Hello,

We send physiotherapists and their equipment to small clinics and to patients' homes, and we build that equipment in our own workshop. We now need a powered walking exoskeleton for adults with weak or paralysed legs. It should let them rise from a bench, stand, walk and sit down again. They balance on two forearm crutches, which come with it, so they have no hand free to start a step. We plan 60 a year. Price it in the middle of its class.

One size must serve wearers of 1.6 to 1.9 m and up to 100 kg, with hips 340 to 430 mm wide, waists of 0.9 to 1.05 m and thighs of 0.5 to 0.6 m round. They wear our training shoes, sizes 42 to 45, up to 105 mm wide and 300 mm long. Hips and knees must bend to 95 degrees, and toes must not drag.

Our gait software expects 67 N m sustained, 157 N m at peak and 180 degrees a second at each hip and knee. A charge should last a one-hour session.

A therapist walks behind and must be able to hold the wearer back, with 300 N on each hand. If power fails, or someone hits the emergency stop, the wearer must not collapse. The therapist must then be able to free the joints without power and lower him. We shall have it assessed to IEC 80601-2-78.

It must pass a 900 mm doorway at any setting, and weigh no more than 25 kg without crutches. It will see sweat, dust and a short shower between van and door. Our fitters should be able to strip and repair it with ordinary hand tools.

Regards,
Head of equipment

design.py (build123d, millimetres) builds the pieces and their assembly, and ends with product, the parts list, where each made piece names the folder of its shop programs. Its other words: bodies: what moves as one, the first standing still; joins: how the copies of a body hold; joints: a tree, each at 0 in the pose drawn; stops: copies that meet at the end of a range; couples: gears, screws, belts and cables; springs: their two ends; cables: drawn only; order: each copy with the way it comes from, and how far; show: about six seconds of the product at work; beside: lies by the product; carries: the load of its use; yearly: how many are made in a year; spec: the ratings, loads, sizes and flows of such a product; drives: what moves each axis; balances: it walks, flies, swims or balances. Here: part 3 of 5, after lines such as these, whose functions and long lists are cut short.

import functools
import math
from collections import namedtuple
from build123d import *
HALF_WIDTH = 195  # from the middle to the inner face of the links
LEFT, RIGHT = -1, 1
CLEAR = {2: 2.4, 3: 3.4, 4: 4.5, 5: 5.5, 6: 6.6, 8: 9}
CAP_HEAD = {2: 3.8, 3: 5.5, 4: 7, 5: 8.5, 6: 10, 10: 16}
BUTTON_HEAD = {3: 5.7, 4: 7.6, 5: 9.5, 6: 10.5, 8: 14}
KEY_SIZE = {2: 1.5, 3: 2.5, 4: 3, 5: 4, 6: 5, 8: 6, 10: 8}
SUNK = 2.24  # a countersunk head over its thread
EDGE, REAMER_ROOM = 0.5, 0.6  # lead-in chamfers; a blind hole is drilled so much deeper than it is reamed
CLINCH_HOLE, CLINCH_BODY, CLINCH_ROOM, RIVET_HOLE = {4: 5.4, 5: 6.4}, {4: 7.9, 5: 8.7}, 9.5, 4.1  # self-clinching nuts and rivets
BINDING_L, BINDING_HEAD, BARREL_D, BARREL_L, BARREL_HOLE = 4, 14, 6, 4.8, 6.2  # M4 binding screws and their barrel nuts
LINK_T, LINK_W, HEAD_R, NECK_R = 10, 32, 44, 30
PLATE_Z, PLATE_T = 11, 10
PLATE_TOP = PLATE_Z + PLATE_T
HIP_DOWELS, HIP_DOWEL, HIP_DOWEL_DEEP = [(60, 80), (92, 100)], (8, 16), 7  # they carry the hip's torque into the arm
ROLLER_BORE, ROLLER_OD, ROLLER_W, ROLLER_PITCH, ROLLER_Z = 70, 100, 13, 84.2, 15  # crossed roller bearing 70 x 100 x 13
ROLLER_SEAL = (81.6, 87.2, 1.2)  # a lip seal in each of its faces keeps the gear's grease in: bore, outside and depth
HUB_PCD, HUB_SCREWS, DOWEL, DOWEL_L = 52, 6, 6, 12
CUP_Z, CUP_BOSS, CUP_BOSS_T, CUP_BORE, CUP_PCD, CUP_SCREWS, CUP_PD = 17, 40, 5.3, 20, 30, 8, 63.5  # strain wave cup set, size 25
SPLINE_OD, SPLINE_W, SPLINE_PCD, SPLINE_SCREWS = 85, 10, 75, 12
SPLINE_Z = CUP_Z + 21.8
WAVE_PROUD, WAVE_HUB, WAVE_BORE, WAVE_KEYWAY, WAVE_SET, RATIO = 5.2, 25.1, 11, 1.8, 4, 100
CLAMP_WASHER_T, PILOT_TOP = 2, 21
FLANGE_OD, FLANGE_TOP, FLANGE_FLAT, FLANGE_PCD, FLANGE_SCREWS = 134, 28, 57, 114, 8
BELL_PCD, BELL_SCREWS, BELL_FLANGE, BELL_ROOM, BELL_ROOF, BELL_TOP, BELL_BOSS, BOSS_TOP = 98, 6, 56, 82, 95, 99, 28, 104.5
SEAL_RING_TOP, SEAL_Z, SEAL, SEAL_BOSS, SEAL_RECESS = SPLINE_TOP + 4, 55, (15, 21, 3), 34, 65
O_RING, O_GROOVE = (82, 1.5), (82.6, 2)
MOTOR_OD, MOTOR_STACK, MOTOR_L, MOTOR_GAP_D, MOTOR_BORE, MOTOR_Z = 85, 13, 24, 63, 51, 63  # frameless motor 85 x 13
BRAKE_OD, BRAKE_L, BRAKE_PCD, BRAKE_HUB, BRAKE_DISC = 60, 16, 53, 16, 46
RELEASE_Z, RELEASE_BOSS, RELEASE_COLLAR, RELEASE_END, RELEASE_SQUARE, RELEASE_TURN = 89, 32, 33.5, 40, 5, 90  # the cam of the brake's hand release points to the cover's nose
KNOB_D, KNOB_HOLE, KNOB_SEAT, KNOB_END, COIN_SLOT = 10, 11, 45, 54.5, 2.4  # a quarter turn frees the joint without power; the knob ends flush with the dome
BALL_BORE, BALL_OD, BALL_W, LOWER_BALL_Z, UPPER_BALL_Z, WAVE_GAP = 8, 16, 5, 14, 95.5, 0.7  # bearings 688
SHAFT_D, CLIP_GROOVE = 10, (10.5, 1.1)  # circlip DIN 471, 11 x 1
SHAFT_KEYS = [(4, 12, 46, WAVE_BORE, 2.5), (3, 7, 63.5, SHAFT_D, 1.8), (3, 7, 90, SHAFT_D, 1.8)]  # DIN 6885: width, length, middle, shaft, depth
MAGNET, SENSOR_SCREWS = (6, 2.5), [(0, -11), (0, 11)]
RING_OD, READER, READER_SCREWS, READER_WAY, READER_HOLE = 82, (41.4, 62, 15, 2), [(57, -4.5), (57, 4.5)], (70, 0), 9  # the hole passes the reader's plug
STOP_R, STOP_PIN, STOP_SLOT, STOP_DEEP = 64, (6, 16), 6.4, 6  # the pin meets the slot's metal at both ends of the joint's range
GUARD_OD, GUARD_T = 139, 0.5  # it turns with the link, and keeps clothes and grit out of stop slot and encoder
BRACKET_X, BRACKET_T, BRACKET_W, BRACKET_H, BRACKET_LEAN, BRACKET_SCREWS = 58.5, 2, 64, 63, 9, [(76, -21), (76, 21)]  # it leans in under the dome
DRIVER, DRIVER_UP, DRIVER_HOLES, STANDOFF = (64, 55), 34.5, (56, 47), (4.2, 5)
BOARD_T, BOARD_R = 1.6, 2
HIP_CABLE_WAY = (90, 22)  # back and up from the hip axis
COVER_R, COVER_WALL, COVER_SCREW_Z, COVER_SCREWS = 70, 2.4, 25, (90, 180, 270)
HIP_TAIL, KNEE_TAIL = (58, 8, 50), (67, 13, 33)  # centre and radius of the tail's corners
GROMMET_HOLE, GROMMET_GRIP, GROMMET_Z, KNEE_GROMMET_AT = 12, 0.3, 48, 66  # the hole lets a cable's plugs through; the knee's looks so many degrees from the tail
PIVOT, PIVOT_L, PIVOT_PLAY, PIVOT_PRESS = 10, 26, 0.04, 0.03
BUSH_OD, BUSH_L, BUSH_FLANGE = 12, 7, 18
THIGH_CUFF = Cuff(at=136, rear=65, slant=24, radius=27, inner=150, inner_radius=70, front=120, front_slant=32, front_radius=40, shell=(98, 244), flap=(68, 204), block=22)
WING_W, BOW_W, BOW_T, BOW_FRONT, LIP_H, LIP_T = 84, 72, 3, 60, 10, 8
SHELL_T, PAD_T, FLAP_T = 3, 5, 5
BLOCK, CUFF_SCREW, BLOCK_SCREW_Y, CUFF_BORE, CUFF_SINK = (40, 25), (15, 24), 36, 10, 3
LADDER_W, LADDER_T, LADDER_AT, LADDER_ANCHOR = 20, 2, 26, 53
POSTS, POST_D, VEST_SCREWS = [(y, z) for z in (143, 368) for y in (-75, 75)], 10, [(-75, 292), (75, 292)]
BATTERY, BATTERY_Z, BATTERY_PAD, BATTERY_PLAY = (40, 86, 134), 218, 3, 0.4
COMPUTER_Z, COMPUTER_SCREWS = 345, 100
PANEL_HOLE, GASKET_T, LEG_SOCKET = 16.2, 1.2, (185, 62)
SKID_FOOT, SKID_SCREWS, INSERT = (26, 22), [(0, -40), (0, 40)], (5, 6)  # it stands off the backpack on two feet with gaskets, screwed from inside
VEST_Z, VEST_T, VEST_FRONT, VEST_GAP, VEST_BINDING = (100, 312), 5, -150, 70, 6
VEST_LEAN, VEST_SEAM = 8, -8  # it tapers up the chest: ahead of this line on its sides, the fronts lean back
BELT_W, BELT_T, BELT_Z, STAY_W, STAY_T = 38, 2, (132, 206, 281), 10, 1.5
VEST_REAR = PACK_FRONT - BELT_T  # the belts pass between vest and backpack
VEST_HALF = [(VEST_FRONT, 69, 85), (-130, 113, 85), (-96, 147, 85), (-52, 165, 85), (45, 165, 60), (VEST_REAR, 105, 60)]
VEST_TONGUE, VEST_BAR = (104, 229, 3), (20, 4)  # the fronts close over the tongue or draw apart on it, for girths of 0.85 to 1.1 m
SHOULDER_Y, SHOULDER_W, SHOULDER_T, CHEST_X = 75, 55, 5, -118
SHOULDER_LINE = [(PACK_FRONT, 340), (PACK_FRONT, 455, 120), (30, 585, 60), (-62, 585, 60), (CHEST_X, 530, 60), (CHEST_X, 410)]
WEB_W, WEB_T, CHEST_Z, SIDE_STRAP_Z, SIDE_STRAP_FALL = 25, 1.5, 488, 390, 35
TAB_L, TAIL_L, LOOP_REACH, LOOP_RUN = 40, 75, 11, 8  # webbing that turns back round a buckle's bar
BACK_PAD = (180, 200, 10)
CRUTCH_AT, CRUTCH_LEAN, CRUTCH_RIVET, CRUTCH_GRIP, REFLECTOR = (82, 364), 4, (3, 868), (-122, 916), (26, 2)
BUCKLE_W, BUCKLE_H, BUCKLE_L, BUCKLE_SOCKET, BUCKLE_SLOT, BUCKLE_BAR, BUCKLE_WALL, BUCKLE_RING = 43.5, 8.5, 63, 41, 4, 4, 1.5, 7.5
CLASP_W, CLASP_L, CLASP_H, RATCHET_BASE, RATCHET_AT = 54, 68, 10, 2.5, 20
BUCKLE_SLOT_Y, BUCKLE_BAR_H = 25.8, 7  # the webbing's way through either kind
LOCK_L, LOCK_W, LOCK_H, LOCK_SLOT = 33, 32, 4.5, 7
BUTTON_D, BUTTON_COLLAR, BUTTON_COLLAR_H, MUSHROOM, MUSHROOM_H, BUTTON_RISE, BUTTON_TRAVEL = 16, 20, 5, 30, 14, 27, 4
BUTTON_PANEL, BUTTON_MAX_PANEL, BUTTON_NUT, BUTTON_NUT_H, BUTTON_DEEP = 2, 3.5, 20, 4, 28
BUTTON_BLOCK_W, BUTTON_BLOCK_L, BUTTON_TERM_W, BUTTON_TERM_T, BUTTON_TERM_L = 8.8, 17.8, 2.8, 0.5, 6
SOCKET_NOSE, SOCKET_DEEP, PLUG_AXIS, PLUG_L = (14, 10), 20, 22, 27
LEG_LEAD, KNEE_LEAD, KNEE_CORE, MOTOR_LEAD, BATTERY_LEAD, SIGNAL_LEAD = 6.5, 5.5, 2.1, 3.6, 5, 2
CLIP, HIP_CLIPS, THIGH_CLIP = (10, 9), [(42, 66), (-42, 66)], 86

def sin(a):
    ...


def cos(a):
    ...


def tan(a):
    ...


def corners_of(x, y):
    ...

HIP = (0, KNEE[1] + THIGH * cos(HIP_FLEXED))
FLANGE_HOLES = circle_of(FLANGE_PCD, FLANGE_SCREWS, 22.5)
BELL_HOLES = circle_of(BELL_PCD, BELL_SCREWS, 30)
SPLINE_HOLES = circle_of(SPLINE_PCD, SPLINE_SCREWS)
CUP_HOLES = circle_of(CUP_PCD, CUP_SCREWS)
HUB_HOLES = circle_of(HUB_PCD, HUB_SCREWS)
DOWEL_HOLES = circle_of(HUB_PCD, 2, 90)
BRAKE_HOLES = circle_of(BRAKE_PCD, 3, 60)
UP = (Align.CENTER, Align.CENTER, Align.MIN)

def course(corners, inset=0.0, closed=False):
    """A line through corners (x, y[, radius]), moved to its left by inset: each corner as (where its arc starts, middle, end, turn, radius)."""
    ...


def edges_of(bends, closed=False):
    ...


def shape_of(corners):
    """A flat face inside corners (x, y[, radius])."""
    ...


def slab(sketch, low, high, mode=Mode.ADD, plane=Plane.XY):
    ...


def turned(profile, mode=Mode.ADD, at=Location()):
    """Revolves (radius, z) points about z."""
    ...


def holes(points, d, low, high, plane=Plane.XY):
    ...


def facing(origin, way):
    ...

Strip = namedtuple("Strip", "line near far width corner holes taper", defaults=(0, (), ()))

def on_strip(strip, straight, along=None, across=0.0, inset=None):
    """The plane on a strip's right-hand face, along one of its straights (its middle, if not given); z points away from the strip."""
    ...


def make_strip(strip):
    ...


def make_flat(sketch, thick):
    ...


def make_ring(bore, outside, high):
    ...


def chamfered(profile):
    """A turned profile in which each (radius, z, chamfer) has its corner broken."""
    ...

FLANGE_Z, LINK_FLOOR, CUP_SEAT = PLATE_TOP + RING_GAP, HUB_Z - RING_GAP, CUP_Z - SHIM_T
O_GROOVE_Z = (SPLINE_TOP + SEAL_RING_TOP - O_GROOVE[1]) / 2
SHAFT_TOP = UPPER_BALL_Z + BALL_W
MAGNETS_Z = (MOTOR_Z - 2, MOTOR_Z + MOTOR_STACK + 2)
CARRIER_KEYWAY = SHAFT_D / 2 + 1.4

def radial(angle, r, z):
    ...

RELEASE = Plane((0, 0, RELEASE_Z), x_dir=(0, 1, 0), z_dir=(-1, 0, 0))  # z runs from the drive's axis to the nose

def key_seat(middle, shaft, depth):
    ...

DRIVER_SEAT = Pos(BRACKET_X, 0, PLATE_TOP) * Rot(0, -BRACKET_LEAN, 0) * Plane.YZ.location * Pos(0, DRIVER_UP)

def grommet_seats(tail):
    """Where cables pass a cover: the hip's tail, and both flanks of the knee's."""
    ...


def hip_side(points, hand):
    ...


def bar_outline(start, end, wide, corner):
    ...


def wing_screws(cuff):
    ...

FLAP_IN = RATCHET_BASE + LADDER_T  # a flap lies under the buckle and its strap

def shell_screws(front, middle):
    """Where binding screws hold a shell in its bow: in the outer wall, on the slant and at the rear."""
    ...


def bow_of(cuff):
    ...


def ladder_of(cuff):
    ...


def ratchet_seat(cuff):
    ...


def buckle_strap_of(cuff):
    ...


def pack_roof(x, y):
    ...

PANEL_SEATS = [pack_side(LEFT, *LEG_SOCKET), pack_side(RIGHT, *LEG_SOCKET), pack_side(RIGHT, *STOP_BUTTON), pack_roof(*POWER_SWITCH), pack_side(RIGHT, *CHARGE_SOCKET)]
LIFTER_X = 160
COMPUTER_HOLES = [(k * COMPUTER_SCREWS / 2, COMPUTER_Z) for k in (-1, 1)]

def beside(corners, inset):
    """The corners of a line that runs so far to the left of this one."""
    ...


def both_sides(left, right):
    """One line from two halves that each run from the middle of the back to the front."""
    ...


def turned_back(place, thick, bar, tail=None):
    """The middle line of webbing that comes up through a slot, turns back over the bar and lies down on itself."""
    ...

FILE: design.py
def webbing_loop(long, tail, bar=LOCK_H, width=WEB_W):
    """x runs along it from the slot, and y away from what it lies on."""
    return Strip([(long, WEB_T / 2), *turned_back(lambda along, high: (along, high), WEB_T, bar, tail)], -WEB_T / 2, WEB_T / 2, width)


def vest_line(gap):
    half = [*VEST_HALF[::-1], (VEST_FRONT, gap / 2)]
    return both_sides(half, half)


def back_holes(line, straight, points, middle):
    return [(straight, y - course(line)[straight][2].Y, z - middle, CLEAR[4]) for y, z in points]


def belt_half(tail):
    """From the back round to its buckle, and back on itself past so many of the vest's corners."""
    line, out = [(VEST_FRONT, 0), *VEST_HALF], STAY_T + BELT_T / 2
    corner = (VEST_REAR + BELT_T / 2, VEST_HALF[-1][1] + out / cos(45) - BELT_T / 2, VEST_HALF[-1][2])
    loop, upper = turned_back(lambda along, high: (VEST_FRONT - STAY_T - high, BUCKLE_SLOT_Y + along), BELT_T, BUCKLE_BAR_H), beside(line, out + BELT_T + 0.2)
    return [corner, *beside(line, out)[-2:0:-1], *loop, *upper[1:tail + 1], tuple(course(upper)[tail + 1][0])[:2]]


VEST_MIDDLE, VEST_CORNER, BAR_SCREWS = sum(VEST_Z) / 2, 14, POSTS[:2] + VEST_SCREWS
LEANING = Pos(VEST_SEAM, 0, VEST_MIDDLE) * Rot(0, VEST_LEAN, 0) * Pos(-VEST_SEAM, 0, -VEST_MIDDLE)
BINDING_Z = (VEST_Z[0] + VEST_BINDING / 2, VEST_Z[1] - VEST_BINDING / 2)
VEST = Strip(vest_line(VEST_GAP), 0, VEST_T, VEST_Z[1] - VEST_Z[0], VEST_CORNER, back_holes(vest_line(VEST_GAP), len(VEST_HALF), BAR_SCREWS, VEST_MIDDLE))
BINDING = Strip(vest_line(VEST_GAP + 2 * VEST_CORNER), -STAY_T, 0, VEST_BINDING)
# Each belt is one length that passes behind both bars: sewn back at its left end, and with a tail at its right that is drawn through the buckle to fit.
BELT_LINE, BELT_BACK = both_sides(belt_half(1), belt_half(3)), len(belt_half(1)) - 1
BELTS = [Strip(BELT_LINE, -BELT_T / 2, BELT_T / 2, BELT_W, 0, back_holes(BELT_LINE, BELT_BACK, [screw for screw in BAR_SCREWS if abs(screw[1] - z) < BELT_W / 2], z)) for z in BELT_Z]
STAYS = [(0, -8), (1, None), (2, None), (3, None), (4, 8), (4, -8), (5, None)]  # on these straights of each half
SHOULDER = Strip(SHOULDER_LINE, 0, SHOULDER_T, SHOULDER_W, 16, [(0, POSTS[2][1] - SHOULDER_LINE[0][1], 0, CLEAR[4])])
LIFTER_LOCK, FRONT_LOCK = on_strip(SHOULDER, 1, 32), on_strip(SHOULDER, 4, -10)  # two ladder locks on each shoulder strap
LOCK_TAB, ADJUSTER = webbing_loop(TAB_L, TAB_L), webbing_loop(TAIL_L - 20, TAIL_L)
CHEST_STRAP = webbing_loop(TAIL_L - 5, TAIL_L + 10, BUCKLE_BAR_H, BELT_W)
SIDE_Y = VEST_HALF[3][1] + STAY_T + BELT_T + WEB_T
SIDE_STRAP = Strip([(CHEST_X, -SHOULDER_Y + 10), (CHEST_X, -SIDE_Y, 35), (20, -SIDE_Y)], 0, WEB_T, BELT_W)


def lifter_line():
    """From its rivet on the backpack's roof up to the ladder lock, and back as a tail."""
    def place(along, high):
        return tuple(LIFTER_LOCK.from_local_coords((-LOCK_SLOT - along, 0, high)))[:2]
    roof = pack_roof(LIFTER_X, 0).offset(WEB_T / 2)
    drop = roof.to_local_coords(LIFTER_LOCK.from_local_coords((-LOCK_SLOT, 0, WEB_T / 2)).rotate(Axis.X, 90)).Z / roof.z_dir.dot(LIFTER_LOCK.x_dir.rotate(Axis.X, 90))
    end = roof.from_local_coords((0, -10, 0))
    return [(end.X, end.Z), (*place(drop, WEB_T / 2), 10), *turned_back(place, WEB_T, LOCK_H, TAIL_L)]


LIFTER = Strip(lifter_line(), -WEB_T / 2, WEB_T / 2, WEB_W, 0, [(0, 10, 0, RIVET_HOLE)])


def make_tapered(strip, z):
    """A band round the trunk at that height: upright behind, leaning in front, and mitred where the two meet."""
    band, lean = make_strip(strip), Pos(0, 0, -z) * LEANING * Pos(0, 0, z)
    mitre = facing((VEST_SEAM, 0, VEST_MIDDLE - z), (cos(VEST_LEAN / 2), 0, -sin(VEST_LEAN / 2)))
    with BuildPart() as piece:
        for place, keep in ((Location(), Keep.TOP), (lean, Keep.BOTTOM)):
            with BuildPart():
                add(place * band)
                split(bisect_by=mitre, keep=keep)
    return piece.part


def make_vest():
    return make_tapered(VEST, VEST_MIDDLE)


def make_lower_vest_binding():
    return make_tapered(BINDING, BINDING_Z[0])


def make_upper_vest_binding():
    return make_tapered(BINDING, BINDING_Z[1])


def make_vest_tongue():
    return make_flat(bar_outline(-VEST_TONGUE[0] / 2, VEST_TONGUE[0] / 2, VEST_TONGUE[1], 20), VEST_TONGUE[2])


def make_vest_bar():  # it clamps vest and belts to the back frame, so that no hole in cloth takes the hips' torque
    with BuildPart() as bar:
        slab(bar_outline(-VEST_BAR[0] / 2, VEST_BAR[0] / 2, BACK_PAD[1], 6), 0, VEST_BAR[1])
        holes([(0, z - VEST_MIDDLE) for _, z in BAR_SCREWS[::2]], CLEAR[4], 0, VEST_BAR[1])
    return bar.part


def make_stay():
    return make_flat(bar_outline(-STAY_W / 2, STAY_W / 2, VEST.width - 2 * VEST_BINDING, 2), STAY_T)


def make_lower_belt():
    return make_tapered(BELTS[0], BELT_Z[0])


def make_middle_belt():
    return make_tapered(BELTS[1], BELT_Z[1])


def make_upper_belt():
    return make_tapered(BELTS[2], BELT_Z[2])


def make_back_pad():
    return make_flat(bar_outline(-BACK_PAD[0] / 2, BACK_PAD[0] / 2, BACK_PAD[1], 20), BACK_PAD[2])


def make_shoulder_strap():
    return make_strip(SHOULDER)


def make_lifter():
    return make_strip(LIFTER)


def make_lock_tab():
    return make_strip(LOCK_TAB)


def make_shoulder_adjuster():
    return make_strip(ADJUSTER)


def make_chest_strap():
    return make_strip(CHEST_STRAP)


def make_side_strap(hand):
    """Webbing that falls evenly as it passes round the ribs, from the shoulder's adjuster to the belts."""
    line = Wire(edges_of(course(SIDE_STRAP.line, WEB_T / 2)))
    start = min((0, 1), key=lambda end: line.position_at(end).X)
    with BuildPart() as strap:
        for k in range(25):
            at = abs(start - k / 24)
            spot = line.position_at(at) + Vector(0, 0, -k / 24 * line.length * tan(SIDE_STRAP_FALL))
            with BuildSketch(Plane(spot, x_dir=(0, 0, 1), z_dir=line.tangent_at(at))):
                Rectangle(SIDE_STRAP.width, WEB_T)
        loft()
        if hand == RIGHT:
            mirror(about=Plane.XZ, mode=Mode.REPLACE)
    return strap.part


def make_left_side_strap():
    return make_side_strap(LEFT)


def make_right_side_strap():
    return make_side_strap(RIGHT)


# ---- Bought parts ----
def make_screw(head, d, length):
    with BuildPart() as screw:
        tip, top = min(0.12 * d, 0.6), {"cap": d, "button": 0.55 * d, "sunk": 0, "set": 0}[head]
        shank = [(0, -length), (d / 2 - tip, -length), (d / 2, tip - length)]
        if head == "cap":
            turned(shank + [(d / 2, 0), (CAP_HEAD[d] / 2, 0), (CAP_HEAD[d] / 2, 0.9 * d), (CAP_HEAD[d] / 2 - 0.1 * d, d), (0, d)])
        elif head == "button":
            turned(shank + [(d / 2, 0), (0, 0)])
            with BuildSketch(Plane.XZ):
                with BuildLine():
                    Polyline((0.42 * d, top), (0, top), (0, 0), (BUTTON_HEAD[d] / 2, 0), (BUTTON_HEAD[d] / 2, 0.08 * d))
                    RadiusArc((BUTTON_HEAD[d] / 2, 0.08 * d), (0.42 * d, top), -d)
                make_face()
            revolve(axis=Axis.Z)
        elif head == "sunk":
            turned(shank + [(d / 2, (1 - SUNK) * d / 2), (SUNK * d / 2, 0), (0, 0)])
        else:
            turned(shank + [(d / 2, 0), (0, 0)])
        with BuildSketch(Plane.XY.offset(top)):
            RegularPolygon((KEY_SIZE[d] if head == "cap" else d / 2 if head == "set" else KEY_SIZE[d - 1 if d < 8 else 6] if d > 3 else 2) / 2, 6, major_radius=False)
        extrude(amount=-0.4 * d, mode=Mode.SUBTRACT)
    return screw.part


def make_rivet(d, grip):
    with BuildPart() as rivet:
        head = [(0.875 * d, 0), (0.75 * d, 0.3 * d), (0.4 * d, 0.53 * d), (0, 0.6 * d)]
        turned([(d / 2, 0), *head, *((r, -grip - z) for r, z in head[::-1]), (d / 2, -grip)])
    return rivet.part


def make_dowel(d, length):
    with BuildPart() as dowel:
        turned(chamfered([(0, 0), (d / 2, 0, d / 10), (d / 2, length, d / 10), (0, length)]))
    return dowel.part


def make_key(wide, long):
    with BuildPart() as key:
        with BuildSketch():
            SlotOverall(long, wide)
        extrude(amount=wide)
    return key.part


def make_clinch_nut(d):
    with BuildPart() as nut:
        turned([(d / 2, -0.9), (CLINCH_HOLE[d] / 2, -0.9), (CLINCH_HOLE[d] / 2, 0), (CLINCH_BODY[d] / 2, 0), (CLINCH_BODY[d] / 2, 2), (d / 2, 2)])
    return nut.part


def make_insert():
    with BuildPart() as insert:
        turned([(2, 0), (2, -INSERT[1]), (INSERT[0] / 2, -INSERT[1]), (INSERT[0] / 2, 0)])
    return insert.part


def make_circlip():
    with BuildPart() as clip:
        add(make_ring(CLIP_GROOVE[0], 14.2, 1))
        Box(1.5, 10, 3, align=(Align.CENTER, Align.MAX, Align.CENTER), mode=Mode.SUBTRACT)
    return clip.part


def make_o_ring():
    with BuildPart() as ring:
        Torus((O_GROOVE[0] + SPLINE_OD) / 4, O_RING[1] / 2)
    return ring.part


def make_lip_seal():
    bore, outside, high = SEAL[0] / 2, SEAL[1] / 2, SEAL[2]
    with BuildPart() as seal:
        turned([(outside, 0), (outside, high), (bore + 0.8, high), (bore - 0.1, 1), (bore + 0.6, 0.4), (bore + 1.4, high - 0.8), (outside - 0.8, high - 0.8), (outside - 0.8, 0)])
    return seal.part


def make_roller_outer():
    p, h, c, (_, outside, deep) = ROLLER_PITCH / 2 + 0.25, 3.5, ROLLER_W / 2, ROLLER_SEAL  # the V is the rollers' track
    half = [(p, c - h), (p, deep), (outside / 2, deep), (outside / 2, 0), (ROLLER_OD / 2, 0, 0.65)]
    with BuildPart() as ring:
        turned(chamfered([*half, *((r, ROLLER_W - z, *size) for r, z, *size in half[::-1]), (p + h, c)]))
    return ring.part


def make_roller_inner():
    p, h, c, (bore, _, deep) = ROLLER_PITCH / 2, 3.5, ROLLER_W / 2, ROLLER_SEAL  # the row of rollers is the ridge
    half = [(p, c - h), (p - 0.25, c - h), (p - 0.25, deep), (bore / 2, deep), (bore / 2, 0), (ROLLER_BORE / 2, 0, 0.65)]
    with BuildPart() as ring:
        turned(chamfered([*half, *((r, ROLLER_W - z, *size) for r, z, *size in half[::-1]), (p + h, c)]))
    return ring.part


def make_roller_seals():
    bore, outside, deep = ROLLER_SEAL
    lip = [(outside / 2, 0.2), (outside / 2, deep), (ROLLER_PITCH / 2 + 0.25, deep), (bore / 2 - 0.35, 0.7), (bore / 2 - 0.35, 0.4), (ROLLER_PITCH / 2, 0.2)]  # it presses on the inner ring
    with BuildPart() as seals:
        turned(lip)
        turned([(r, ROLLER_W - z) for r, z in lip])
    return seals.part


def make_ball_outer():
    with BuildPart() as ring:
        turned(chamfered([(5.35, 0.3), (6.7, 0.3), (6.7, 0), (BALL_OD / 2, 0, 0.2), (BALL_OD / 2, BALL_W, 0.2), (6.7, BALL_W), (6.7, BALL_W - 0.3), (5.35, BALL_W - 0.3)]))
    return ring.part

def make_circular_spline():
    with BuildPart() as ring:
        Cylinder(SPLINE_OD / 2, SPLINE_W, align=UP)
        chamfer(ring.edges().filter_by(GeomType.CIRCLE), 0.01 * SPLINE_OD)
        Hole(0.501 * CUP_PD)  # the fine teeth (0.2 to 1 mm high) are drawn as smooth faces
        with PolarLocations(SPLINE_PCD / 2, SPLINE_SCREWS):
            Hole(CLEAR[4] / 2)
    return ring.part


def make_flexspline():
    r, t = 0.4965 * CUP_PD, 0.012 * CUP_PD  # outside radius and wall of the cup
    low, b = CUP_Z - SPLINE_Z, CUP_BOSS / 2
    with BuildPart() as cup:
        with BuildSketch(Plane.XZ):
            with BuildLine():
                Polyline((0, low), (b, low), (b, low + t / 2), (r - 4 * t, low + t / 2), (r - t / 2, low + 4 * t), (r - t / 2, -t), (r, 0), (r, SPLINE_W),
                         (r - 1.5 * t, SPLINE_W), (r - 1.5 * t, -t), (r - 1.5 * t, low + 4.5 * t), (r - 4.5 * t, low + 1.5 * t), (b, low + 1.5 * t), (b, low + 7 * t), (0, low + 7 * t), close=True)
            make_face()
        revolve(axis=Axis.Z)
        Hole(CUP_BORE / 2)
        with PolarLocations(CUP_PCD / 2, CUP_SCREWS):
            Hole(CLEAR[4] / 2)
    return cup.part


def make_wave_generator():
    ball, mid = 0.07 * CUP_PD, 0.41 * CUP_PD  # balls of the thin bearing and their circle; its ellipse (a few tenths) isn't drawn
    down = (Align.CENTER, Align.CENTER, Align.MAX)
    with BuildPart() as plug:
        with Locations((0, 0, SPLINE_W - 0.3)):
            Cylinder(0.475 * CUP_PD, SPLINE_W - 0.3, align=down)
        with BuildSketch(Plane.XY.offset(SPLINE_W)):  # gap between the races, where the balls show
            Circle(mid + 0.4 * ball)
            Circle(mid - 0.4 * ball, mode=Mode.SUBTRACT)
        extrude(amount=-SPLINE_W / 2, mode=Mode.SUBTRACT)
        with Locations((0, 0, SPLINE_W / 2)):
            with PolarLocations(mid, 23):
                Sphere(ball / 2)
        with Locations((0, 0, SPLINE_W + WAVE_PROUD)):
            Cylinder(WAVE_HUB / 2, SPLINE_W + WAVE_PROUD, align=down)
            Hole(WAVE_BORE / 2)
            with Locations((0, WAVE_BORE / 4 + WAVE_KEYWAY / 2, 0)):
                Box(SHAFT_KEYS[0][0], WAVE_BORE / 2 + WAVE_KEYWAY, 3 * (SPLINE_W + WAVE_PROUD), mode=Mode.SUBTRACT)
        with Locations(Location((0, -WAVE_HUB / 4, SPLINE_W + WAVE_PROUD / 2), (90, 0, 0)), Location((WAVE_HUB / 4, 0, SPLINE_W + WAVE_PROUD / 2), (0, 90, 0))):
            Cylinder(WAVE_SET / 2, WAVE_HUB / 2, mode=Mode.SUBTRACT)
    return plug.part


def make_stator():
    with BuildPart() as stack:
        add(make_ring(MOTOR_GAP_D, MOTOR_OD, MOTOR_STACK))
        with PolarLocations(MOTOR_GAP_D / 2, 18):
            Box(2.4, 1.2, MOTOR_STACK, align=UP, mode=Mode.SUBTRACT)
    return stack.part


def make_windings():
    tall, outer, inner = (MOTOR_L - MOTOR_STACK) / 2, MOTOR_OD / 2 - 2.2, MOTOR_GAP_D / 2 + 1.3
    with BuildPart() as windings:
        for foot, top in ((0, -tall), (MOTOR_STACK, MOTOR_STACK + tall)):
            turned(chamfered([(inner, foot), (outer, foot), (outer, top, 1.6), (inner, top, 1.6)]))
            with Locations((0, 0, top)):
                with PolarLocations((outer + inner) / 2, 18):
                    Box(10, 1, 1.5 * tall, mode=Mode.SUBTRACT)
    return windings.part


def make_hall_board():
    with BuildPart() as board:
        add(make_ring(MOTOR_GAP_D + 0.8, 77, 1.2))
        split(bisect_by=Plane.XZ.offset(2.5))
    return board.part


def make_rotor():
    outer = MOTOR_GAP_D / 2 - 0.6
    with BuildPart() as rotor:
        add(make_ring(MOTOR_BORE, 2 * outer, MOTOR_STACK + 4))
        with PolarLocations(outer, 20):
            Box(5.9, 0.5, MOTOR_STACK + 4, align=UP, mode=Mode.SUBTRACT)
    return rotor.part


def make_brake_body():
    """Flange, armature and coil, with the room in which the disc turns; it hangs from z = 0."""
    with BuildPart() as body:
        turned(chamfered([(BRAKE_HUB / 2 + 0.5, 0), (BRAKE_OD / 2, 0), (BRAKE_OD / 2, -BRAKE_L, EDGE), (BRAKE_HUB / 2 + 0.5, -BRAKE_L), (BRAKE_HUB / 2 + 0.5, -5.1), (BRAKE_DISC / 2 + 0.5, -5.1), (BRAKE_DISC / 2 + 0.5, -1.9), (BRAKE_HUB / 2 + 0.5, -1.9)]))
        holes(BRAKE_HOLES, 3, -7, 0)
        side = Plane(RELEASE.origin - Vector(0, 0, BELL_ROOF), RELEASE.x_dir, RELEASE.z_dir)
        with Locations(side.offset(BRAKE_OD / 2 - 1)):
            Cylinder(KNOB_D / 2, RELEASE_BOSS + 1 - BRAKE_OD / 2, align=UP)
        slab(release_lug(RELEASE_TURN, 180, 3.8), RELEASE_BOSS, RELEASE_COLLAR - 0.3, plane=side)
    return body.part


def release_lug(start, end, inner):
    return Face.revolve(Edge.make_line(*((r * cos(start), r * sin(start)) for r in (inner, KNOB_D / 2))), end - start, Axis.Z)


def make_release_cam():
    """Its outer end: a collar that meets the body's lug at both ends of its turn, and a square for the knob."""
    with BuildPart() as cam:
        with Locations((0, 0, RELEASE_BOSS)):
            Cylinder(3.6, RELEASE_COLLAR - RELEASE_BOSS, align=UP)
            Box(RELEASE_SQUARE, RELEASE_SQUARE, RELEASE_END - RELEASE_BOSS, align=UP)
        slab(release_lug(180, 360, 3), RELEASE_BOSS, RELEASE_COLLAR)
        holes([(0, 0)], 3, RELEASE_BOSS + 1, RELEASE_END)
    return cam.part


def make_brake_disc():
    with BuildPart() as disc:
        turned([(SHAFT_D / 2, -0.5), (BRAKE_HUB / 2, -0.5), (BRAKE_HUB / 2, -2), (BRAKE_DISC / 2, -2), (BRAKE_DISC / 2, -5), (BRAKE_HUB / 2, -5), (BRAKE_HUB / 2, -9.5), (SHAFT_D / 2, -9.5)])
        Box(SHAFT_KEYS[2][0], CARRIER_KEYWAY, 20, align=(Align.CENTER, Align.MIN, Align.CENTER), mode=Mode.SUBTRACT)
    return disc.part


def make_motor_sensor():
    with BuildPart() as sensor:
        slab(bar_outline(-9, 11, 28, 5), 0, 1)
        Box(4, 4, 0.7, align=(Align.CENTER, Align.CENTER, Align.MAX))
        with Locations((8, 0, 1)):
            Box(4, 8, 1.5, align=UP)
        holes(SENSOR_SCREWS, CLEAR[2], 0, 1)
    return sensor.part


def make_reader():
    inner, outer, wide, thick = READER
    with BuildPart() as reader:
        slab(bar_outline(inner, outer, wide, 1), ROLLER_Z - thick, ROLLER_Z)
        with Locations((inner, 0, ROLLER_Z)):  # clear of the bearing's inner ring
            Box(5, wide, 0.6, mode=Mode.SUBTRACT)
        holes(READER_SCREWS, CLEAR[2], PLATE_Z, ROLLER_Z)
    return reader.part


def make_thermal_pad():
    return make_flat(bar_outline(-22, 22, 26, 1), STANDOFF[1] - BRACKET_T + 0.5)


def make_grommet(cable, wall=COVER_WALL, closed=False):
    bore, neck = (cable - GROMMET_GRIP) / 2, GROMMET_HOLE / 2
    with BuildPart() as grommet:
        turned([(bore, 1.6), (neck + 0.8, 1.6), (neck + 1.5, 0.1), (neck, 0.1), (neck, -wall - 0.2), (neck + 1.5, -wall - 0.2), (neck + 0.8, -wall - 1.7), (bore, -wall - 1.7)])
        if closed:
            turned([(0, 0.8), (bore + 0.5, 0.8), (bore + 0.5, 1.6), (0, 1.6)])
    return grommet.part


def make_bush():
    with BuildPart() as bush:
        with Locations((0, 0, 1 - BUSH_L)):
            Cylinder(BUSH_OD / 2, BUSH_L, align=UP)
        chamfer(bush.edges().filter_by(GeomType.CIRCLE).sort_by(Axis.Z)[0], 0.6, 0.6 * tan(20), reference=bush.faces().filter_by(GeomType.CYLINDER)[0])
        Cylinder(BUSH_FLANGE / 2, 1, align=UP)
        Cylinder(PIVOT / 2, 3 * BUSH_L, mode=Mode.SUBTRACT)
        fillet(bush.edges().filter_by(GeomType.CIRCLE).group_by(Axis.Z)[-1].sort_by(SortBy.RADIUS)[0], 0.9)
        with Locations((0, -BUSH_FLANGE / 2, 0)):  # the strip's joint
            Box(0.2, BUSH_FLANGE, 3 * BUSH_L, mode=Mode.SUBTRACT)
    return bush.part


def make_cable_clip():
    """Its cable runs along x."""
    with BuildPart() as clip:
        slab(shape_of([(-4.5, 0), (4.5, 0), (4.5, CLIP[1], 4), (-4.5, CLIP[1], 4)]), -CLIP[0] / 2, CLIP[0] / 2, plane=Plane.YZ)
        holes([(0, CLIP[1] / 2)], KNEE_LEAD + 0.5, -CLIP[0], CLIP[0], Plane.YZ)
        with Locations((0, 0, CLIP[1])):
            Box(CLIP[0], 3.5, CLIP[1], mode=Mode.SUBTRACT)
    return clip.part


def make_ladder(strip, toothed):
    with BuildPart() as ladder:
        add(make_strip(strip))
        for straight in toothed:
            bends = course(strip.line, strip.near)
            long = (bends[straight + 1][0] - bends[straight][2]).length
            with Locations(*[on_strip(strip, straight, along) for along in range(2, int(long) - 1, 4)]):
                Box(1.6, LADDER_W - 6, 1.2, mode=Mode.SUBTRACT)
    return ladder.part


def make_ratchet():
    """x runs along the strap toward its free end, z away from the pad."""
    with BuildPart() as ratchet:
        slab(shape_of([(-19, -RATCHET_BASE), (19, -RATCHET_BASE), (19, 9, 4), (4, 15, 6), (-19, 12, 5)]), -13, 13, plane=Plane.XZ)
        Box(40, LADDER_W + 0.6, LADDER_T, align=UP, mode=Mode.SUBTRACT)
        with Locations((12, 0, 6)):
            Box(24, 14, 20, align=UP, mode=Mode.SUBTRACT)
        with Locations((0, 0, -BINDING_L)):  # its tapped collar stands in the strap's hole
            Cylinder(BARREL_D / 2, BINDING_L, align=UP)
        holes([(0, 0)], 4, -BINDING_L, 0)
    return ratchet.part


def binding_head():
    return [(BINDING_HEAD / 2, 0), (BINDING_HEAD / 2, 0.5), (4, 1.4)]


def make_binding_screw():
    with BuildPart() as screw:
        turned([(0, -BINDING_L), (2, -BINDING_L), (2, 0), *binding_head(), (0, 1.4)])
        with BuildSketch(Plane.XY.offset(1.4)):
            RegularPolygon(KEY_SIZE[3] / 2, 6, major_radius=False)
        extrude(amount=-2, mode=Mode.SUBTRACT)
    return screw.part


def make_barrel_nut():
    with BuildPart() as nut:
        turned([(2, -BARREL_L), (BARREL_D / 2, -BARREL_L), (BARREL_D / 2, 0), *binding_head(), (2, 1.4)])
        with Locations((0, 0, 1.4)):
            Box(1, 8, 1.4, mode=Mode.SUBTRACT)
    return nut.part


def make_ladder_lock():
    with BuildPart() as lock:
        slab(bar_outline(-LOCK_L / 2, LOCK_L / 2, LOCK_W, 4), 0, LOCK_H)
        chamfer(lock.faces().sort_by(Axis.Z)[-1].edges(), 0.8)
        for k in (-1, 1):
            slab(Pos(k * LOCK_SLOT, 0) * bar_outline(-BUCKLE_SLOT / 2, BUCKLE_SLOT / 2, WEB_W + 1, 1), 0, LOCK_H, Mode.SUBTRACT)
    return lock.part


def make_ratchet_lever():
    with BuildPart() as lever:
        slab(shape_of([(0, 6), (14, 6), (25, 20, 1.5), (20, 23, 1.5), (10, 13, 3), (0, 13)]), -7, 7, plane=Plane.XZ)
    return lever.part


def make_buckle_socket():
    deep = BUCKLE_SOCKET - 1.6 * BUCKLE_BAR - BUCKLE_SLOT  # the pocket for the prongs
    with BuildPart() as socket:
        with BuildSketch():
            with Locations((-BUCKLE_SOCKET / 2, 0)):
                RectangleRounded(BUCKLE_SOCKET, BUCKLE_W, 0.1 * BUCKLE_W)
            for side in (-1, 1):  # bays where fingers reach the prongs
                with Locations((-BUCKLE_RING - 0.45 * (deep - BUCKLE_RING), side * BUCKLE_W * 0.62)):
                    Ellipse(0.42 * (deep - BUCKLE_RING), 0.27 * BUCKLE_W, mode=Mode.SUBTRACT)
        extrude(amount=BUCKLE_H)
        with BuildSketch(Plane.XZ):  # side view: thinner towards the strap
            Polygon((0, 0), (0, BUCKLE_H), (-deep * 0.7, BUCKLE_H), (-BUCKLE_SOCKET, 0.72 * BUCKLE_H), (-BUCKLE_SOCKET, 0.28 * BUCKLE_H), (-deep * 0.7, 0), align=None)
        extrude(amount=BUCKLE_W, both=True, mode=Mode.INTERSECT)
        fillet(socket.faces().sort_by(Axis.Z)[-1].edges() + socket.faces().sort_by(Axis.Z)[0].edges(), 0.06 * BUCKLE_H)
        with Locations((-deep / 2, 0, BUCKLE_H / 2)):
            Box(deep, 0.84 * BUCKLE_W, BUCKLE_H - 2 * BUCKLE_WALL, mode=Mode.SUBTRACT)
        with Locations((-BUCKLE_RING - 0.43 * (deep - BUCKLE_RING), 0, BUCKLE_H / 2)):  # the windows at the sides
            Box(0.86 * (deep - BUCKLE_RING), BUCKLE_W + 1, BUCKLE_H - 2 * BUCKLE_WALL, mode=Mode.SUBTRACT)
        with Locations((-BUCKLE_SOCKET + BUCKLE_BAR + BUCKLE_SLOT / 2, 0)):
            Box(BUCKLE_SLOT, BELT_W + 1, 3 * BUCKLE_H, mode=Mode.SUBTRACT)
    return socket.part


def make_buckle_plug():
    tip, base = BUCKLE_SOCKET - 1.6 * BUCKLE_BAR - BUCKLE_SLOT - 1, BUCKLE_L - BUCKLE_SOCKET
    arm, thick = 0.42 * BUCKLE_W - 0.2, 0.09 * BUCKLE_W
    with BuildPart() as plug:
        with BuildSketch(Plane.XY.offset(BUCKLE_WALL + 0.2)):
            for side in (-1, 1):  # prongs, each with a shoulder behind the socket's mouth
                with BuildLine():
                    Polyline((1, side * (arm - thick)), (1, side * arm), (-BUCKLE_RING - 0.2, side * arm), (-BUCKLE_RING - 0.2, side * BUCKLE_W / 2))
                    Spline((-BUCKLE_RING - 0.2, side * BUCKLE_W / 2), (-0.5 * (BUCKLE_RING + tip), side * 0.47 * BUCKLE_W), (-tip, side * 0.24 * BUCKLE_W))
                    Polyline((-tip, side * 0.24 * BUCKLE_W), (-tip, side * 0.17 * BUCKLE_W), (-0.5 * (BUCKLE_RING + tip), side * (arm - thick)), (1, side * (arm - thick)))
                make_face()
            with Locations((1 - tip * 0.42, 0)):
                Rectangle(tip * 0.84, 0.12 * BUCKLE_W)  # the guide between them
        extrude(amount=BUCKLE_H - 2 * BUCKLE_WALL - 0.4)
        with BuildSketch(Plane.XZ):  # side view of the half that stays outside
            Polygon((0.1, 0), (0.1, BUCKLE_H), (0.2 * base, BUCKLE_H), (base, 0.7 * BUCKLE_H), (base, 0.3 * BUCKLE_H), (0.2 * base, 0), align=None)
        extrude(amount=BUCKLE_W / 2, both=True)
        fillet(plug.edges().group_by(Axis.X)[-1].filter_by(Axis.Z), 0.1 * BUCKLE_W)
        with Locations(*[(base - BUCKLE_BAR - BUCKLE_SLOT / 2 - k * (BUCKLE_BAR + BUCKLE_SLOT), 0) for k in (0, 1)]):
            Box(BUCKLE_SLOT, BELT_W + 1, 3 * BUCKLE_H, mode=Mode.SUBTRACT)
    return plug.part


def make_clasp_socket():
    """One half of a quick-release buckle; x runs along the strap."""
    with BuildPart() as socket:
        slab(bar_outline(-CLASP_L / 2, 14, CLASP_W, 6), 0, CLASP_H)
        chamfer(socket.faces().sort_by(Axis.Z)[-1].edges(), 1.5)
        slab(bar_outline(-4, 16, 26, 2), 3, CLASP_H - 3, Mode.SUBTRACT)
        slab(bar_outline(5 - CLASP_L / 2, 10 - CLASP_L / 2, BELT_W + 1, 2), 0, CLASP_H, Mode.SUBTRACT)
        slab(bar_outline(-CLASP_L, 12 - CLASP_L / 2, CLASP_L, 1), 5, CLASP_H, Mode.SUBTRACT)
        with Locations(*[(0, k * 19, CLASP_H) for k in (-1, 1)]):  # the pivots of its two catches
            Cylinder(3, 1.6)
        with Locations(*[(-8, k * CLASP_W / 2, CLASP_H / 2) for k in (-1, 1)]):
            Box(16, 6, 4)
    return socket.part


def make_clasp_plug():
    with BuildPart() as plug:
        slab(bar_outline(14, CLASP_L / 2, CLASP_W, 5), 0, CLASP_H - 3)
        slab(bar_outline(-3, 16, 25.6, 2), 3, CLASP_H - 3)
        slab(bar_outline(CLASP_L / 2 - 12, CLASP_L / 2 - 5, BELT_W + 1, 2), 0, CLASP_H, Mode.SUBTRACT)
    return plug.part


def make_battery():
    with BuildPart() as battery:
        Box(BATTERY[1], BATTERY[2], BATTERY[0], align=UP)
        fillet(battery.edges(), 4)
        with Locations((0, BATTERY[2] / 2, BATTERY[0] / 2)):  # its keyed socket
            Box(11, 8, 6, mode=Mode.SUBTRACT)
    return battery.part


def make_computer():
    with BuildPart() as computer:
        slab(bar_outline(-COMPUTER_SCREWS / 2 - 6, COMPUTER_SCREWS / 2 + 6, 58, 4), 0, 2)
        slab(bar_outline(-44, 44, 58, 4), 2, 22)
        with Locations((0, 0, 22)):
            with GridLocations(8, 0, 10, 1):
                Box(4, 58, 8, mode=Mode.SUBTRACT)
        holes([(y, 0) for y, _ in COMPUTER_HOLES], CLEAR[4], 0, 2)
    return computer.part


def make_panel_part(collar, high, deep):
    """A socket or switch with an M16 x 1 barrel; the panel's face is z = 0."""
    with BuildPart() as part:
        turned(chamfered([(0, -deep), (7, -deep), (7, -10), (8, -10), (8, 0), (collar / 2, 0), (collar / 2, high, 0.8), (5, high), (5, high - 2), (0, high - 2)]))
    return part.part


def make_panel_nut():
    with BuildPart() as nut:
        with BuildSketch():
            RegularPolygon(9.5, 6, major_radius=False)
            Circle(8, mode=Mode.SUBTRACT)
        extrude(amount=3)
    return nut.part


def make_stop_body():
    with BuildPart() as body:
        Cylinder(BUTTON_COLLAR / 2, BUTTON_COLLAR_H, align=UP)
        fillet(body.edges().group_by(Axis.Z)[-1], 1.2)
        Cylinder(BUTTON_D / 2, BUTTON_MAX_PANEL + BUTTON_NUT_H + 2, rotation=(180, 0, 0), align=UP)
        with Locations((0, 0, BUTTON_COLLAR_H)):
            Cylinder(0.41 * BUTTON_D + 0.15, 2 * BUTTON_TRAVEL + 2, mode=Mode.SUBTRACT)  # the head's stem slides here
    return body.part


def make_stop_head():
    with BuildPart() as head:
        with Locations((0, 0, BUTTON_RISE - MUSHROOM_H / 2)):
            Cylinder(MUSHROOM / 2, MUSHROOM_H)
        fillet(head.edges().group_by(Axis.Z)[-1], 0.5 * MUSHROOM_H)
        fillet(head.edges().group_by(Axis.Z)[0], 1.5)
        with Locations((0, 0, BUTTON_COLLAR_H - 0.8)):
            Cylinder(0.41 * BUTTON_D, BUTTON_RISE - BUTTON_COLLAR_H - 2, align=UP)
        with BuildSketch(Plane.XY.offset(BUTTON_RISE)):  # arrows that show the way to turn
            for a in (0, 120, 240):
                SlotArc(CenterArc((0, 0), 0.19 * MUSHROOM, a, 60), 0.035 * MUSHROOM)
                with Locations(Location((0.19 * MUSHROOM * cos(a), 0.19 * MUSHROOM * sin(a), 0), (0, 0, a + 30))):
                    RegularPolygon(0.07 * MUSHROOM, 3)
        extrude(amount=-0.7, mode=Mode.SUBTRACT)
    return head.part


def make_stop_nut():
    with BuildPart() as nut:
        with Locations((0, 0, -BUTTON_PANEL - BUTTON_NUT_H / 2)):
            Cylinder(BUTTON_NUT / 2, BUTTON_NUT_H)
            with PolarLocations(BUTTON_NUT / 2, 12):
                Cylinder(0.05 * BUTTON_NUT, BUTTON_NUT_H, mode=Mode.SUBTRACT)
            Cylinder(BUTTON_D / 2, BUTTON_NUT_H, mode=Mode.SUBTRACT)
    return nut.part


def make_stop_contacts():
    top = -BUTTON_MAX_PANEL - BUTTON_NUT_H - 2
    with BuildPart() as contacts:
        with Locations((0, 0, top - 3)):
            Box(BUTTON_COLLAR, BUTTON_COLLAR, 6)  # coupling on the body's end
        fillet(contacts.edges().filter_by(Axis.Z), 2)
        with Locations((0, 0, (top - 6 - BUTTON_DEEP) / 2)):
            with GridLocations(BUTTON_BLOCK_W, 0, 2, 1):
                Box(BUTTON_BLOCK_W - 0.3, BUTTON_BLOCK_L, BUTTON_DEEP + top - 6)
        with Locations((0, 0, -BUTTON_DEEP - BUTTON_TERM_L / 2)):
            with GridLocations(BUTTON_BLOCK_W, BUTTON_BLOCK_L - 1.6 * BUTTON_TERM_W, 2, 2):
                Box(BUTTON_TERM_W, BUTTON_TERM_T, BUTTON_TERM_L)
    return contacts.part


def make_leg_socket():
    with BuildPart() as socket:
        add(make_panel_part(20, 2.5, SOCKET_DEEP))
        Cylinder(SOCKET_NOSE[0] / 2, SOCKET_NOSE[1], align=UP)
    return socket.part


def make_leg_plug():
    """An angled plug with a coupling nut; its cable leaves along x."""
    with BuildPart() as plug:
        with Locations((0, 0, PLUG_AXIS)):
            Box(17, 17, 17)
        fillet(plug.edges(), 3)
        turned(chamfered([(SOCKET_NOSE[0] / 2, 4), (9, 4, EDGE), (9, 13, EDGE), (6, 13), (6, 14), (0, 14), (0, SOCKET_NOSE[1]), (SOCKET_NOSE[0] / 2, SOCKET_NOSE[1])]))
        turned([(0, 8), (7, 8), (7, PLUG_L - 5), (4.5, PLUG_L), (0, PLUG_L)], at=Plane.YZ.location * Pos(0, PLUG_AXIS))
    return plug.part


def make_crutch_handle():
    """Socket, grip, forearm brace and open cuff in one moulding; x runs back."""
    with BuildPart() as handle:
        turned(chamfered([(11, 825), (14.5, 825, 2), (16, 905), (0, 905), (0, 890), (11, 890)]))
        for x, z, deep, wide in ((0, 895, 34, 30), (4, 935, 38, 28), (24, 1000, 28, 24), (46, 1065, 22, 30), (63, 1118, 14, 36)):
            with BuildSketch(Plane.XY.offset(z)):
                with Locations((x, 0)):
                    RectangleRounded(deep, wide, 6)
        loft()
        turned([(0, CRUTCH_GRIP[0]), (19, CRUTCH_GRIP[0]), (22, -116), (16, -110), (17, -60), (14, 0), (0, 0)], at=Plane.YZ.location * Pos(0, CRUTCH_GRIP[1]))
        holes([(0, CRUTCH_GRIP[1])], REFLECTOR[0], CRUTCH_GRIP[0], CRUTCH_GRIP[0] + REFLECTOR[1], Plane.YZ)
        holes([(0, CRUTCH_RIVET[1])], CRUTCH_RIVET[0], -20, 20, Plane.XZ)
        brace = Plane((14, 0, 1090), x_dir=(cos(18), 0, -sin(18)), z_dir=(sin(18), 0, cos(18)))
        with BuildPart(mode=Mode.PRIVATE) as cuff:
            add(Pos(0, 0, -45) * make_ring(80, 88, 100))
            slab(shape_of([(-60, -50), (36, -50), (26, -28, 30), (-8, 5, 20), (-8, 60), (-60, 60)]), -60, 60, Mode.SUBTRACT, Plane.XZ)
        add(brace.location * cuff.part)
    return handle.part


def make_crutch_tube(profile):
    with BuildPart() as tube:
        turned(profile)
        holes([(0, CRUTCH_RIVET[1])], CRUTCH_RIVET[0], -20, 20, Plane.XZ)
    return tube.part


CRUTCH_SOCKET = 30.8  # across the handle's socket at its rivet
CRUTCH_UPPER = [(9.5, 362), (11, 362), (11, 890), (9.5, 890)]
CRUTCH_LOWER = [(8, 12), (9.5, 12), (9.5, 640), (8, 640)]
CRUTCH_COLLAR = chamfered([(9.5, 348), (14, 348, 3), (14, 377, 3), (11, 377), (11, 362), (9.5, 362)])
CRUTCH_CLIP = chamfered([(11, 604), (14.5, 604, 1), (14.5, 617, 1), (11, 617)])
CRUTCH_TIP = chamfered([(0, 0), (19, 0, 2), (19, 10), (16.5, 16), (13, 54, 1.5), (9.5, 54), (9.5, 12), (0, 12)])


# ---- Where every copy goes, in the order of assembly ----
PLACES, BODIES, JOINS, ORDER = {}, {"left foot": []}, [], []
SIDES = {LEFT: "left", RIGHT: "right"}
TRUNK = Pos(0, 0, HIP[1])
BACK = TRUNK * Plane.YZ.location
FLIP = Rot(180, 0, 0)
ON_GASKETS = [seat.offset(GASKET_T).location for seat in PANEL_SEATS]


def way_of(place, way=(0, 0, 1)):
    return [round(v, 4) for v in (place * Pos(way)).position - place.position]


def spot(place, *point):
    return [round(v, 2) for v in (place * Pos(*point)).position]


def copy(piece, body, place):
    PLACES.setdefault(piece, []).append(place)
    name = f"{piece}-{len(PLACES[piece])}"
    BODIES.setdefault(body, []).append(name)
    return name


def put(steps, names, way, travel=130):
    steps.append({"put": names, "from": way, "travel": travel} if steps else {"put": names})


def fit(steps, piece, body, place, way=(0, 0, 1), travel=130):
    """One copy; it comes from that way of its own frame."""
    name = copy(piece, body, place)
    put(steps, [name], way_of(place, way), travel)
    return name


def fit_all(steps, piece, body, frame, points, z=0.0, flip=False, travel=130):
    """Copies at points of a frame, which come from above it, or flipped from below."""
    names = [copy(piece, body, frame * Pos(x, y, z) * (FLIP if flip else Location())) for x, y in points]
    put(steps, names, way_of(frame, (0, 0, -1 if flip else 1)), travel)
    return names


def fit_group(steps, name, group, way, travel=130):
    steps.insert(sum("group" in step for step in steps), {"group": name, "steps": group})
    steps.append({"put": [f"@{name}"], "from": way, "travel": travel} if any("put" in step for step in steps) else {"put": [f"@{name}"]})


def reeve(steps, piece, place):
    """Webbing that is threaded through the buckle that lies there."""
    name = copy(piece, "trunk", place)
    steps.append({"put": [name], "in_place": "threaded"})
    return name


def join(how, first, *others):
    JOINS.extend([first, other, how] for other in others)


def limb(at, angle, hand):
    """A joint's frame: x points at that angle ahead of straight down, z outward."""
    return Plane((at[0], hand * HALF_WIDTH, at[1]), x_dir=(-sin(angle), 0, -cos(angle)), z_dir=(0, hand, 0)).location


def build_drive(joint, hand, base, link, fixed, moving):
    """One drive between its base plate and its link. Gives its steps, and the copies that others refer to."""
    label, steps, hub_steps, shaft_steps, seal_steps, rotor_steps, bell_steps, bracket_steps, link_steps = f"{SIDES[hand]} {joint}", *([] for _ in range(8))
    spinning, out, inward = f"{label} rotor", way_of(base), way_of(base, (0, 0, -1))

    def at(z, frame=base):
        return frame * Pos(0, 0, z)

    plate = fit(steps, f"{SIDES[hand].title()} {joint} plate", fixed, base)
    if joint == "hip":
        join("press", plate, *fit_all(steps, "Dowel 8x16", fixed, base, hip_side(HIP_DOWELS, hand), PLATE_Z + HIP_DOWEL_DEEP, True))
        join("snap", plate, *fit_all(steps, "Plate grommet", fixed, base, hip_side([HIP_CABLE_WAY], hand), PLATE_TOP, travel=30))
    fit(steps, "Encoder reader", fixed, base, (0, 0, -1))
    fit_all(steps, "Cap screw M2x6", fixed, base, READER_SCREWS, ROLLER_Z - READER[3], True)

    hub = fit(hub_steps, "Output hub", moving, link)
    rings = [copy("Output bearing inner ring", moving, at(ROLLER_Z, link)), *(copy(f"Output bearing {part}", fixed, at(ROLLER_Z)) for part in ("outer ring", "seals"))]
    put(hub_steps, rings, inward)
    join("press", hub, rings[0], *fit_all(hub_steps, "Dowel 6x12", moving, link, DOWEL_HOLES, 1 + DOWEL_L, True))
    fit_group(steps, f"{label} hub", hub_steps, out)
    housing = fit(steps, "Gear housing", fixed, base)
    fit_all(steps, "Cap screw M4x16", fixed, base, FLANGE_HOLES, FLANGE_TOP)

    fit(steps, "Friction shim", moving, at(CUP_SEAT, link))
    flexspline = fit(steps, "Flexspline", moving, at(SPLINE_Z, link))
    fit(steps, "Clamp washer", moving, at(CUP_Z + CUP_BOSS_T, link))
    fit_all(steps, "Cap screw M4x16", moving, link, CUP_HOLES, CUP_Z + CUP_BOSS_T + CLAMP_WASHER_T)
    fit(steps, "Circular spline", fixed, at(SPLINE_Z))

    shaft = fit(shaft_steps, "Input shaft", spinning, base)
    for wide, long, *seat in SHAFT_KEYS:
        fit(shaft_steps, f"Key {wide}x{long}", spinning, base * key_seat(*seat).location)
    wave = fit(shaft_steps, "Wave generator", spinning, at(SPLINE_Z), (0, 0, -1))
    fit(shaft_steps, "Circlip", spinning, at(SPLINE_Z - 1.05), (0, 0, -1))
    lower = [copy("Bearing 688 outer ring", moving, at(LOWER_BALL_Z, link)), copy("Bearing 688 inner ring", spinning, at(LOWER_BALL_Z))]
    put(shaft_steps, lower, inward)
    join("press", shaft, lower[1])
    join("glue", hub, lower[0])  # retaining compound
    fit_group(steps, f"{label} shaft", shaft_steps, out)

    seal_plate = fit(seal_steps, "Seal plate", fixed, base)
    join("press", seal_plate, fit(seal_steps, "Lip seal", fixed, at(SEAL_Z)))
    fit(seal_steps, "O-ring", fixed, at(O_GROOVE_Z + O_GROOVE[1] / 2))
    fit_group(steps, f"{label} seal", seal_steps, out)
    fit_all(steps, "Cap screw M4x20", fixed, base, SPLINE_HOLES, SEAL_RING_TOP)

    carrier = fit(rotor_steps, "Rotor carrier", spinning, base * Rot(0, 0, 90))
    rotor = fit(rotor_steps, "Motor rotor", spinning, at(MAGNETS_Z[0]))
    join("glue", carrier, rotor, shaft)  # retaining compound; a key takes the torque
    fit_group(steps, f"{label} rotor", rotor_steps, out)

    bell = fit(bell_steps, "Motor bell", fixed, base)
    fit(bell_steps, "Wave washer", fixed, at(SHAFT_TOP + 0.1), (0, 0, -1))
    upper = [copy("Bearing 688 outer ring", fixed, at(UPPER_BALL_Z)), copy("Bearing 688 inner ring", spinning, at(UPPER_BALL_Z))]
    put(bell_steps, upper, inward)
    join("glue", shaft, upper[1])  # retaining compound
    release = base * RELEASE.location
    brake = [copy("Brake body", fixed, at(BELL_ROOF)), copy("Brake release cam", f"{label} release", release), copy("Brake disc", spinning, at(BELL_ROOF))]
    put(bell_steps, brake, inward)
    fit_all(bell_steps, "Sunk screw M3x10", fixed, base, BRAKE_HOLES, BELL_TOP)
    stator = [copy("Motor stator", fixed, at(MOTOR_Z)), copy("Motor windings", fixed, at(MOTOR_Z)), copy("Motor Hall board", fixed, at(MOTOR_Z + (MOTOR_L + MOTOR_STACK) / 2))]
    put(bell_steps, stator, inward)
    join("glue", bell, stator[0])
    fit_group(steps, f"{label} bell", bell_steps, out)
    fit_all(steps, "Cap screw M3x12", fixed, base, BELL_HOLES, BELL_FLANGE)
    join("glue", shaft, fit(steps, "Sensor magnet", spinning, at(SHAFT_TOP)))
    fit(steps, "Motor encoder", fixed, at(BOSS_TOP))
    fit_all(steps, "Cap screw M2x8", fixed, base, SENSOR_SCREWS, BOSS_TOP + 1)

    upright = base * DRIVER_SEAT
    bracket = fit(bracket_steps, "Board bracket", fixed, base * Plane.XZ.location)
    standoffs = [copy("Standoff M3x5", fixed, upright * Pos(x, y)) for x, y in corners_of(*DRIVER_HOLES)]
    put(bracket_steps, standoffs, way_of(upright, (0, 0, -1)))
    join("press", bracket, *standoffs)
    fit_group(steps, f"{label} bracket", bracket_steps, out)
    fit_all(steps, "Button screw M4x10", fixed, base, BRACKET_SCREWS, PLATE_TOP + BRACKET_T)
    join("glue", bracket, fit(steps, "Thermal pad", fixed, upright * Pos(0, 0, BRACKET_T)))
    fit(steps, "Driver board", fixed, upright * Pos(0, 0, STANDOFF[1]), (0, 1, 1))
    fit_all(steps, "Button screw M3x6", fixed, upright, corners_of(*DRIVER_HOLES), STANDOFF[1] + BOARD_T)

    join("glue", plate, fit(steps, f"{joint.title()} rim seal", fixed, base))
    cover = fit(steps, f"{joint.title()} cover", fixed, base)
    for angle in COVER_SCREWS:
        fit(steps, "Button screw M3x8", fixed, base * radial(angle, COVER_R + 0.16, COVER_SCREW_Z).location)
    for seat in grommet_seats(HIP_TAIL if joint == "hip" else KNEE_TAIL):
        join("snap", cover, fit(steps, "Blanking grommet" if hand * seat.origin.Y > 0 else f"{joint.title()} grommet", fixed, base * seat.location, travel=30))
    fit(steps, "Release knob", f"{label} release", release, travel=40)
    fit(steps, "Sunk screw M3x10", f"{label} release", release * Pos(0, 0, KNOB_SEAT), travel=40)

    fit(steps, "Encoder ring", moving, at(LINK_T + GUARD_T, link), (0, 0, -1))
    arm = fit(link_steps, "Thigh link" if joint == "hip" else "Shank link", moving, link)
    pin = fit(link_steps, "Stop pin", moving, link * Pos(STOP_R, 0, 0.5))
    join("press", arm, pin)
    fit(link_steps, "Joint guard", moving, at(LINK_T, link))
    fit_group(steps, f"{label} link", link_steps, inward)
    fit_all(steps, "Sunk screw M6x16", moving, link, HUB_HOLES, 0, True)
    return steps, {"plate": plate, "link": arm, "pin": pin, "motor": [stator[0], rotor], "gear": [wave, flexspline], "brake": brake[:2], "base": base}


def fit_ratchet(steps, body, straps, frame, seat, way):
    names = [*(copy(strap, body, frame) for strap in straps), *(copy(f"Ratchet {part}", body, frame * seat.location) for part in ("buckle", "lever"))]
    put(steps, names, way_of(frame, way), 200)
    fit(steps, "Binding screw", body, frame * seat.offset(-FLAP_IN).location * FLIP, travel=15)
    return names


def bind(steps, body, seat, grip):
    """A binding screw on the seat, and its barrel nut from the far side of what it grips."""
    fit(steps, "Barrel nut", body, seat * Pos(0, 0, -grip) * FLIP, travel=15)
    fit(steps, "Binding screw", body, seat, travel=15)

def fit_cuff(steps, name, cuff, hand, frame, angle, body, top):
    """frame: the link's, with x toward the cuff; top: the outer face of its wings."""
    face, group, handed = top - LINK_T - cuff.block, [], f"{SIDES[hand].title()} thigh" if cuff == THIGH_CUFF else name
    ahead = Plane(spot(frame, cuff.at, 0, face), x_dir=(-cos(angle), 0, sin(angle)), z_dir=Vector(-cos(angle), 0, sin(angle)).cross(Vector(0, hand, 0))).location
    sense = round(Vector(way_of(ahead)).dot(Vector(way_of(frame, (1, 0, 0)))))
    back = round(Vector(way_of(ahead, (-1, 0, 0))).dot(Vector(way_of(frame, (0, 1, 0)))))
    front_seat, rear_seat = (frame * Pos(cuff.at, 0, face) * Rot(0, 0, 90 + 90 * k * back) for k in (1, -1))

    def level(span):
        return ahead * Pos(0, 0, sense * (sum(span) / 2 - cuff.at))

    bow = fit(group, f"{name} bow", body, ahead)
    lips = [fit(group, f"{name} lip", body, ahead * Pos(0, 0, k * (BOW_W - LIP_T) / 2 - LIP_T / 2), (-1, 1, 0)) for k in (-1, 1)]
    join("weld", bow, *lips)  # TIG
    join("weld", fit(group, f"{name} rear block", body, rear_seat), *lips)  # TIG round three sides of each end, dressed flush toward wing and link
    join("press", bow, *fit_all(group, "Clinch nut M5", body, frame, wing_screws(cuff)[:4], face - BOW_T, True, 30))
    shell = fit(group, f"{handed} shell", body, level(cuff.shell), (0, -1, 0), 100)
    for straight, along, *_ in shell_screws(BOW_FRONT, 0):
        bind(group, body, ahead * on_strip(bow_of(cuff), straight, along).location, BOW_T + SHELL_T)
    straps = []
    for k in (-1, 1):  # each pair of straps closes a ring from the bow round the leg to the shell
        ring = ahead * Pos(0, 0, k * LADDER_AT)
        straps.append(fit_ratchet(group, body, [f"{name} buckle strap", f"{name} ladder strap"], ring, ratchet_seat(cuff), (0, 0, k))[0])
        for strip, under in ((ladder_of(cuff), BOW_T), (buckle_strap_of(cuff), SHELL_T)):
            bind(group, body, ring * on_strip(strip, *strip.holes[0][:2]).location, LADDER_T + under)
    pad = fit(group, f"{handed} pad", body, level(cuff.shell), travel=200)
    join("sew", pad, shell, fit(group, f"{handed} lining", body, level(cuff.shell), travel=200))
    join("sew", fit(group, f"{name} flap", body, level(cuff.flap), travel=200), *straps)
    fit(steps, "Deep cuff block" if cuff == THIGH_CUFF else "Cuff block", body, front_seat, (0, 0, -1))
    fit_all(steps, "Button screw M5x16", body, frame, [(cuff.at, -back * BLOCK_SCREW_Y)], top - CUFF_SINK)
    fit_group(steps, f"{body} cuff", group, way_of(frame, (0, 0, -1)))
    fit_all(steps, "Button screw M5x16", body, frame, [(cuff.at, back * BLOCK_SCREW_Y)], top - CUFF_SINK)
    fit_all(steps, f"Button screw M5x{cuff.block + 13}", body, frame, wing_screws(cuff)[:4], top - CUFF_SINK)
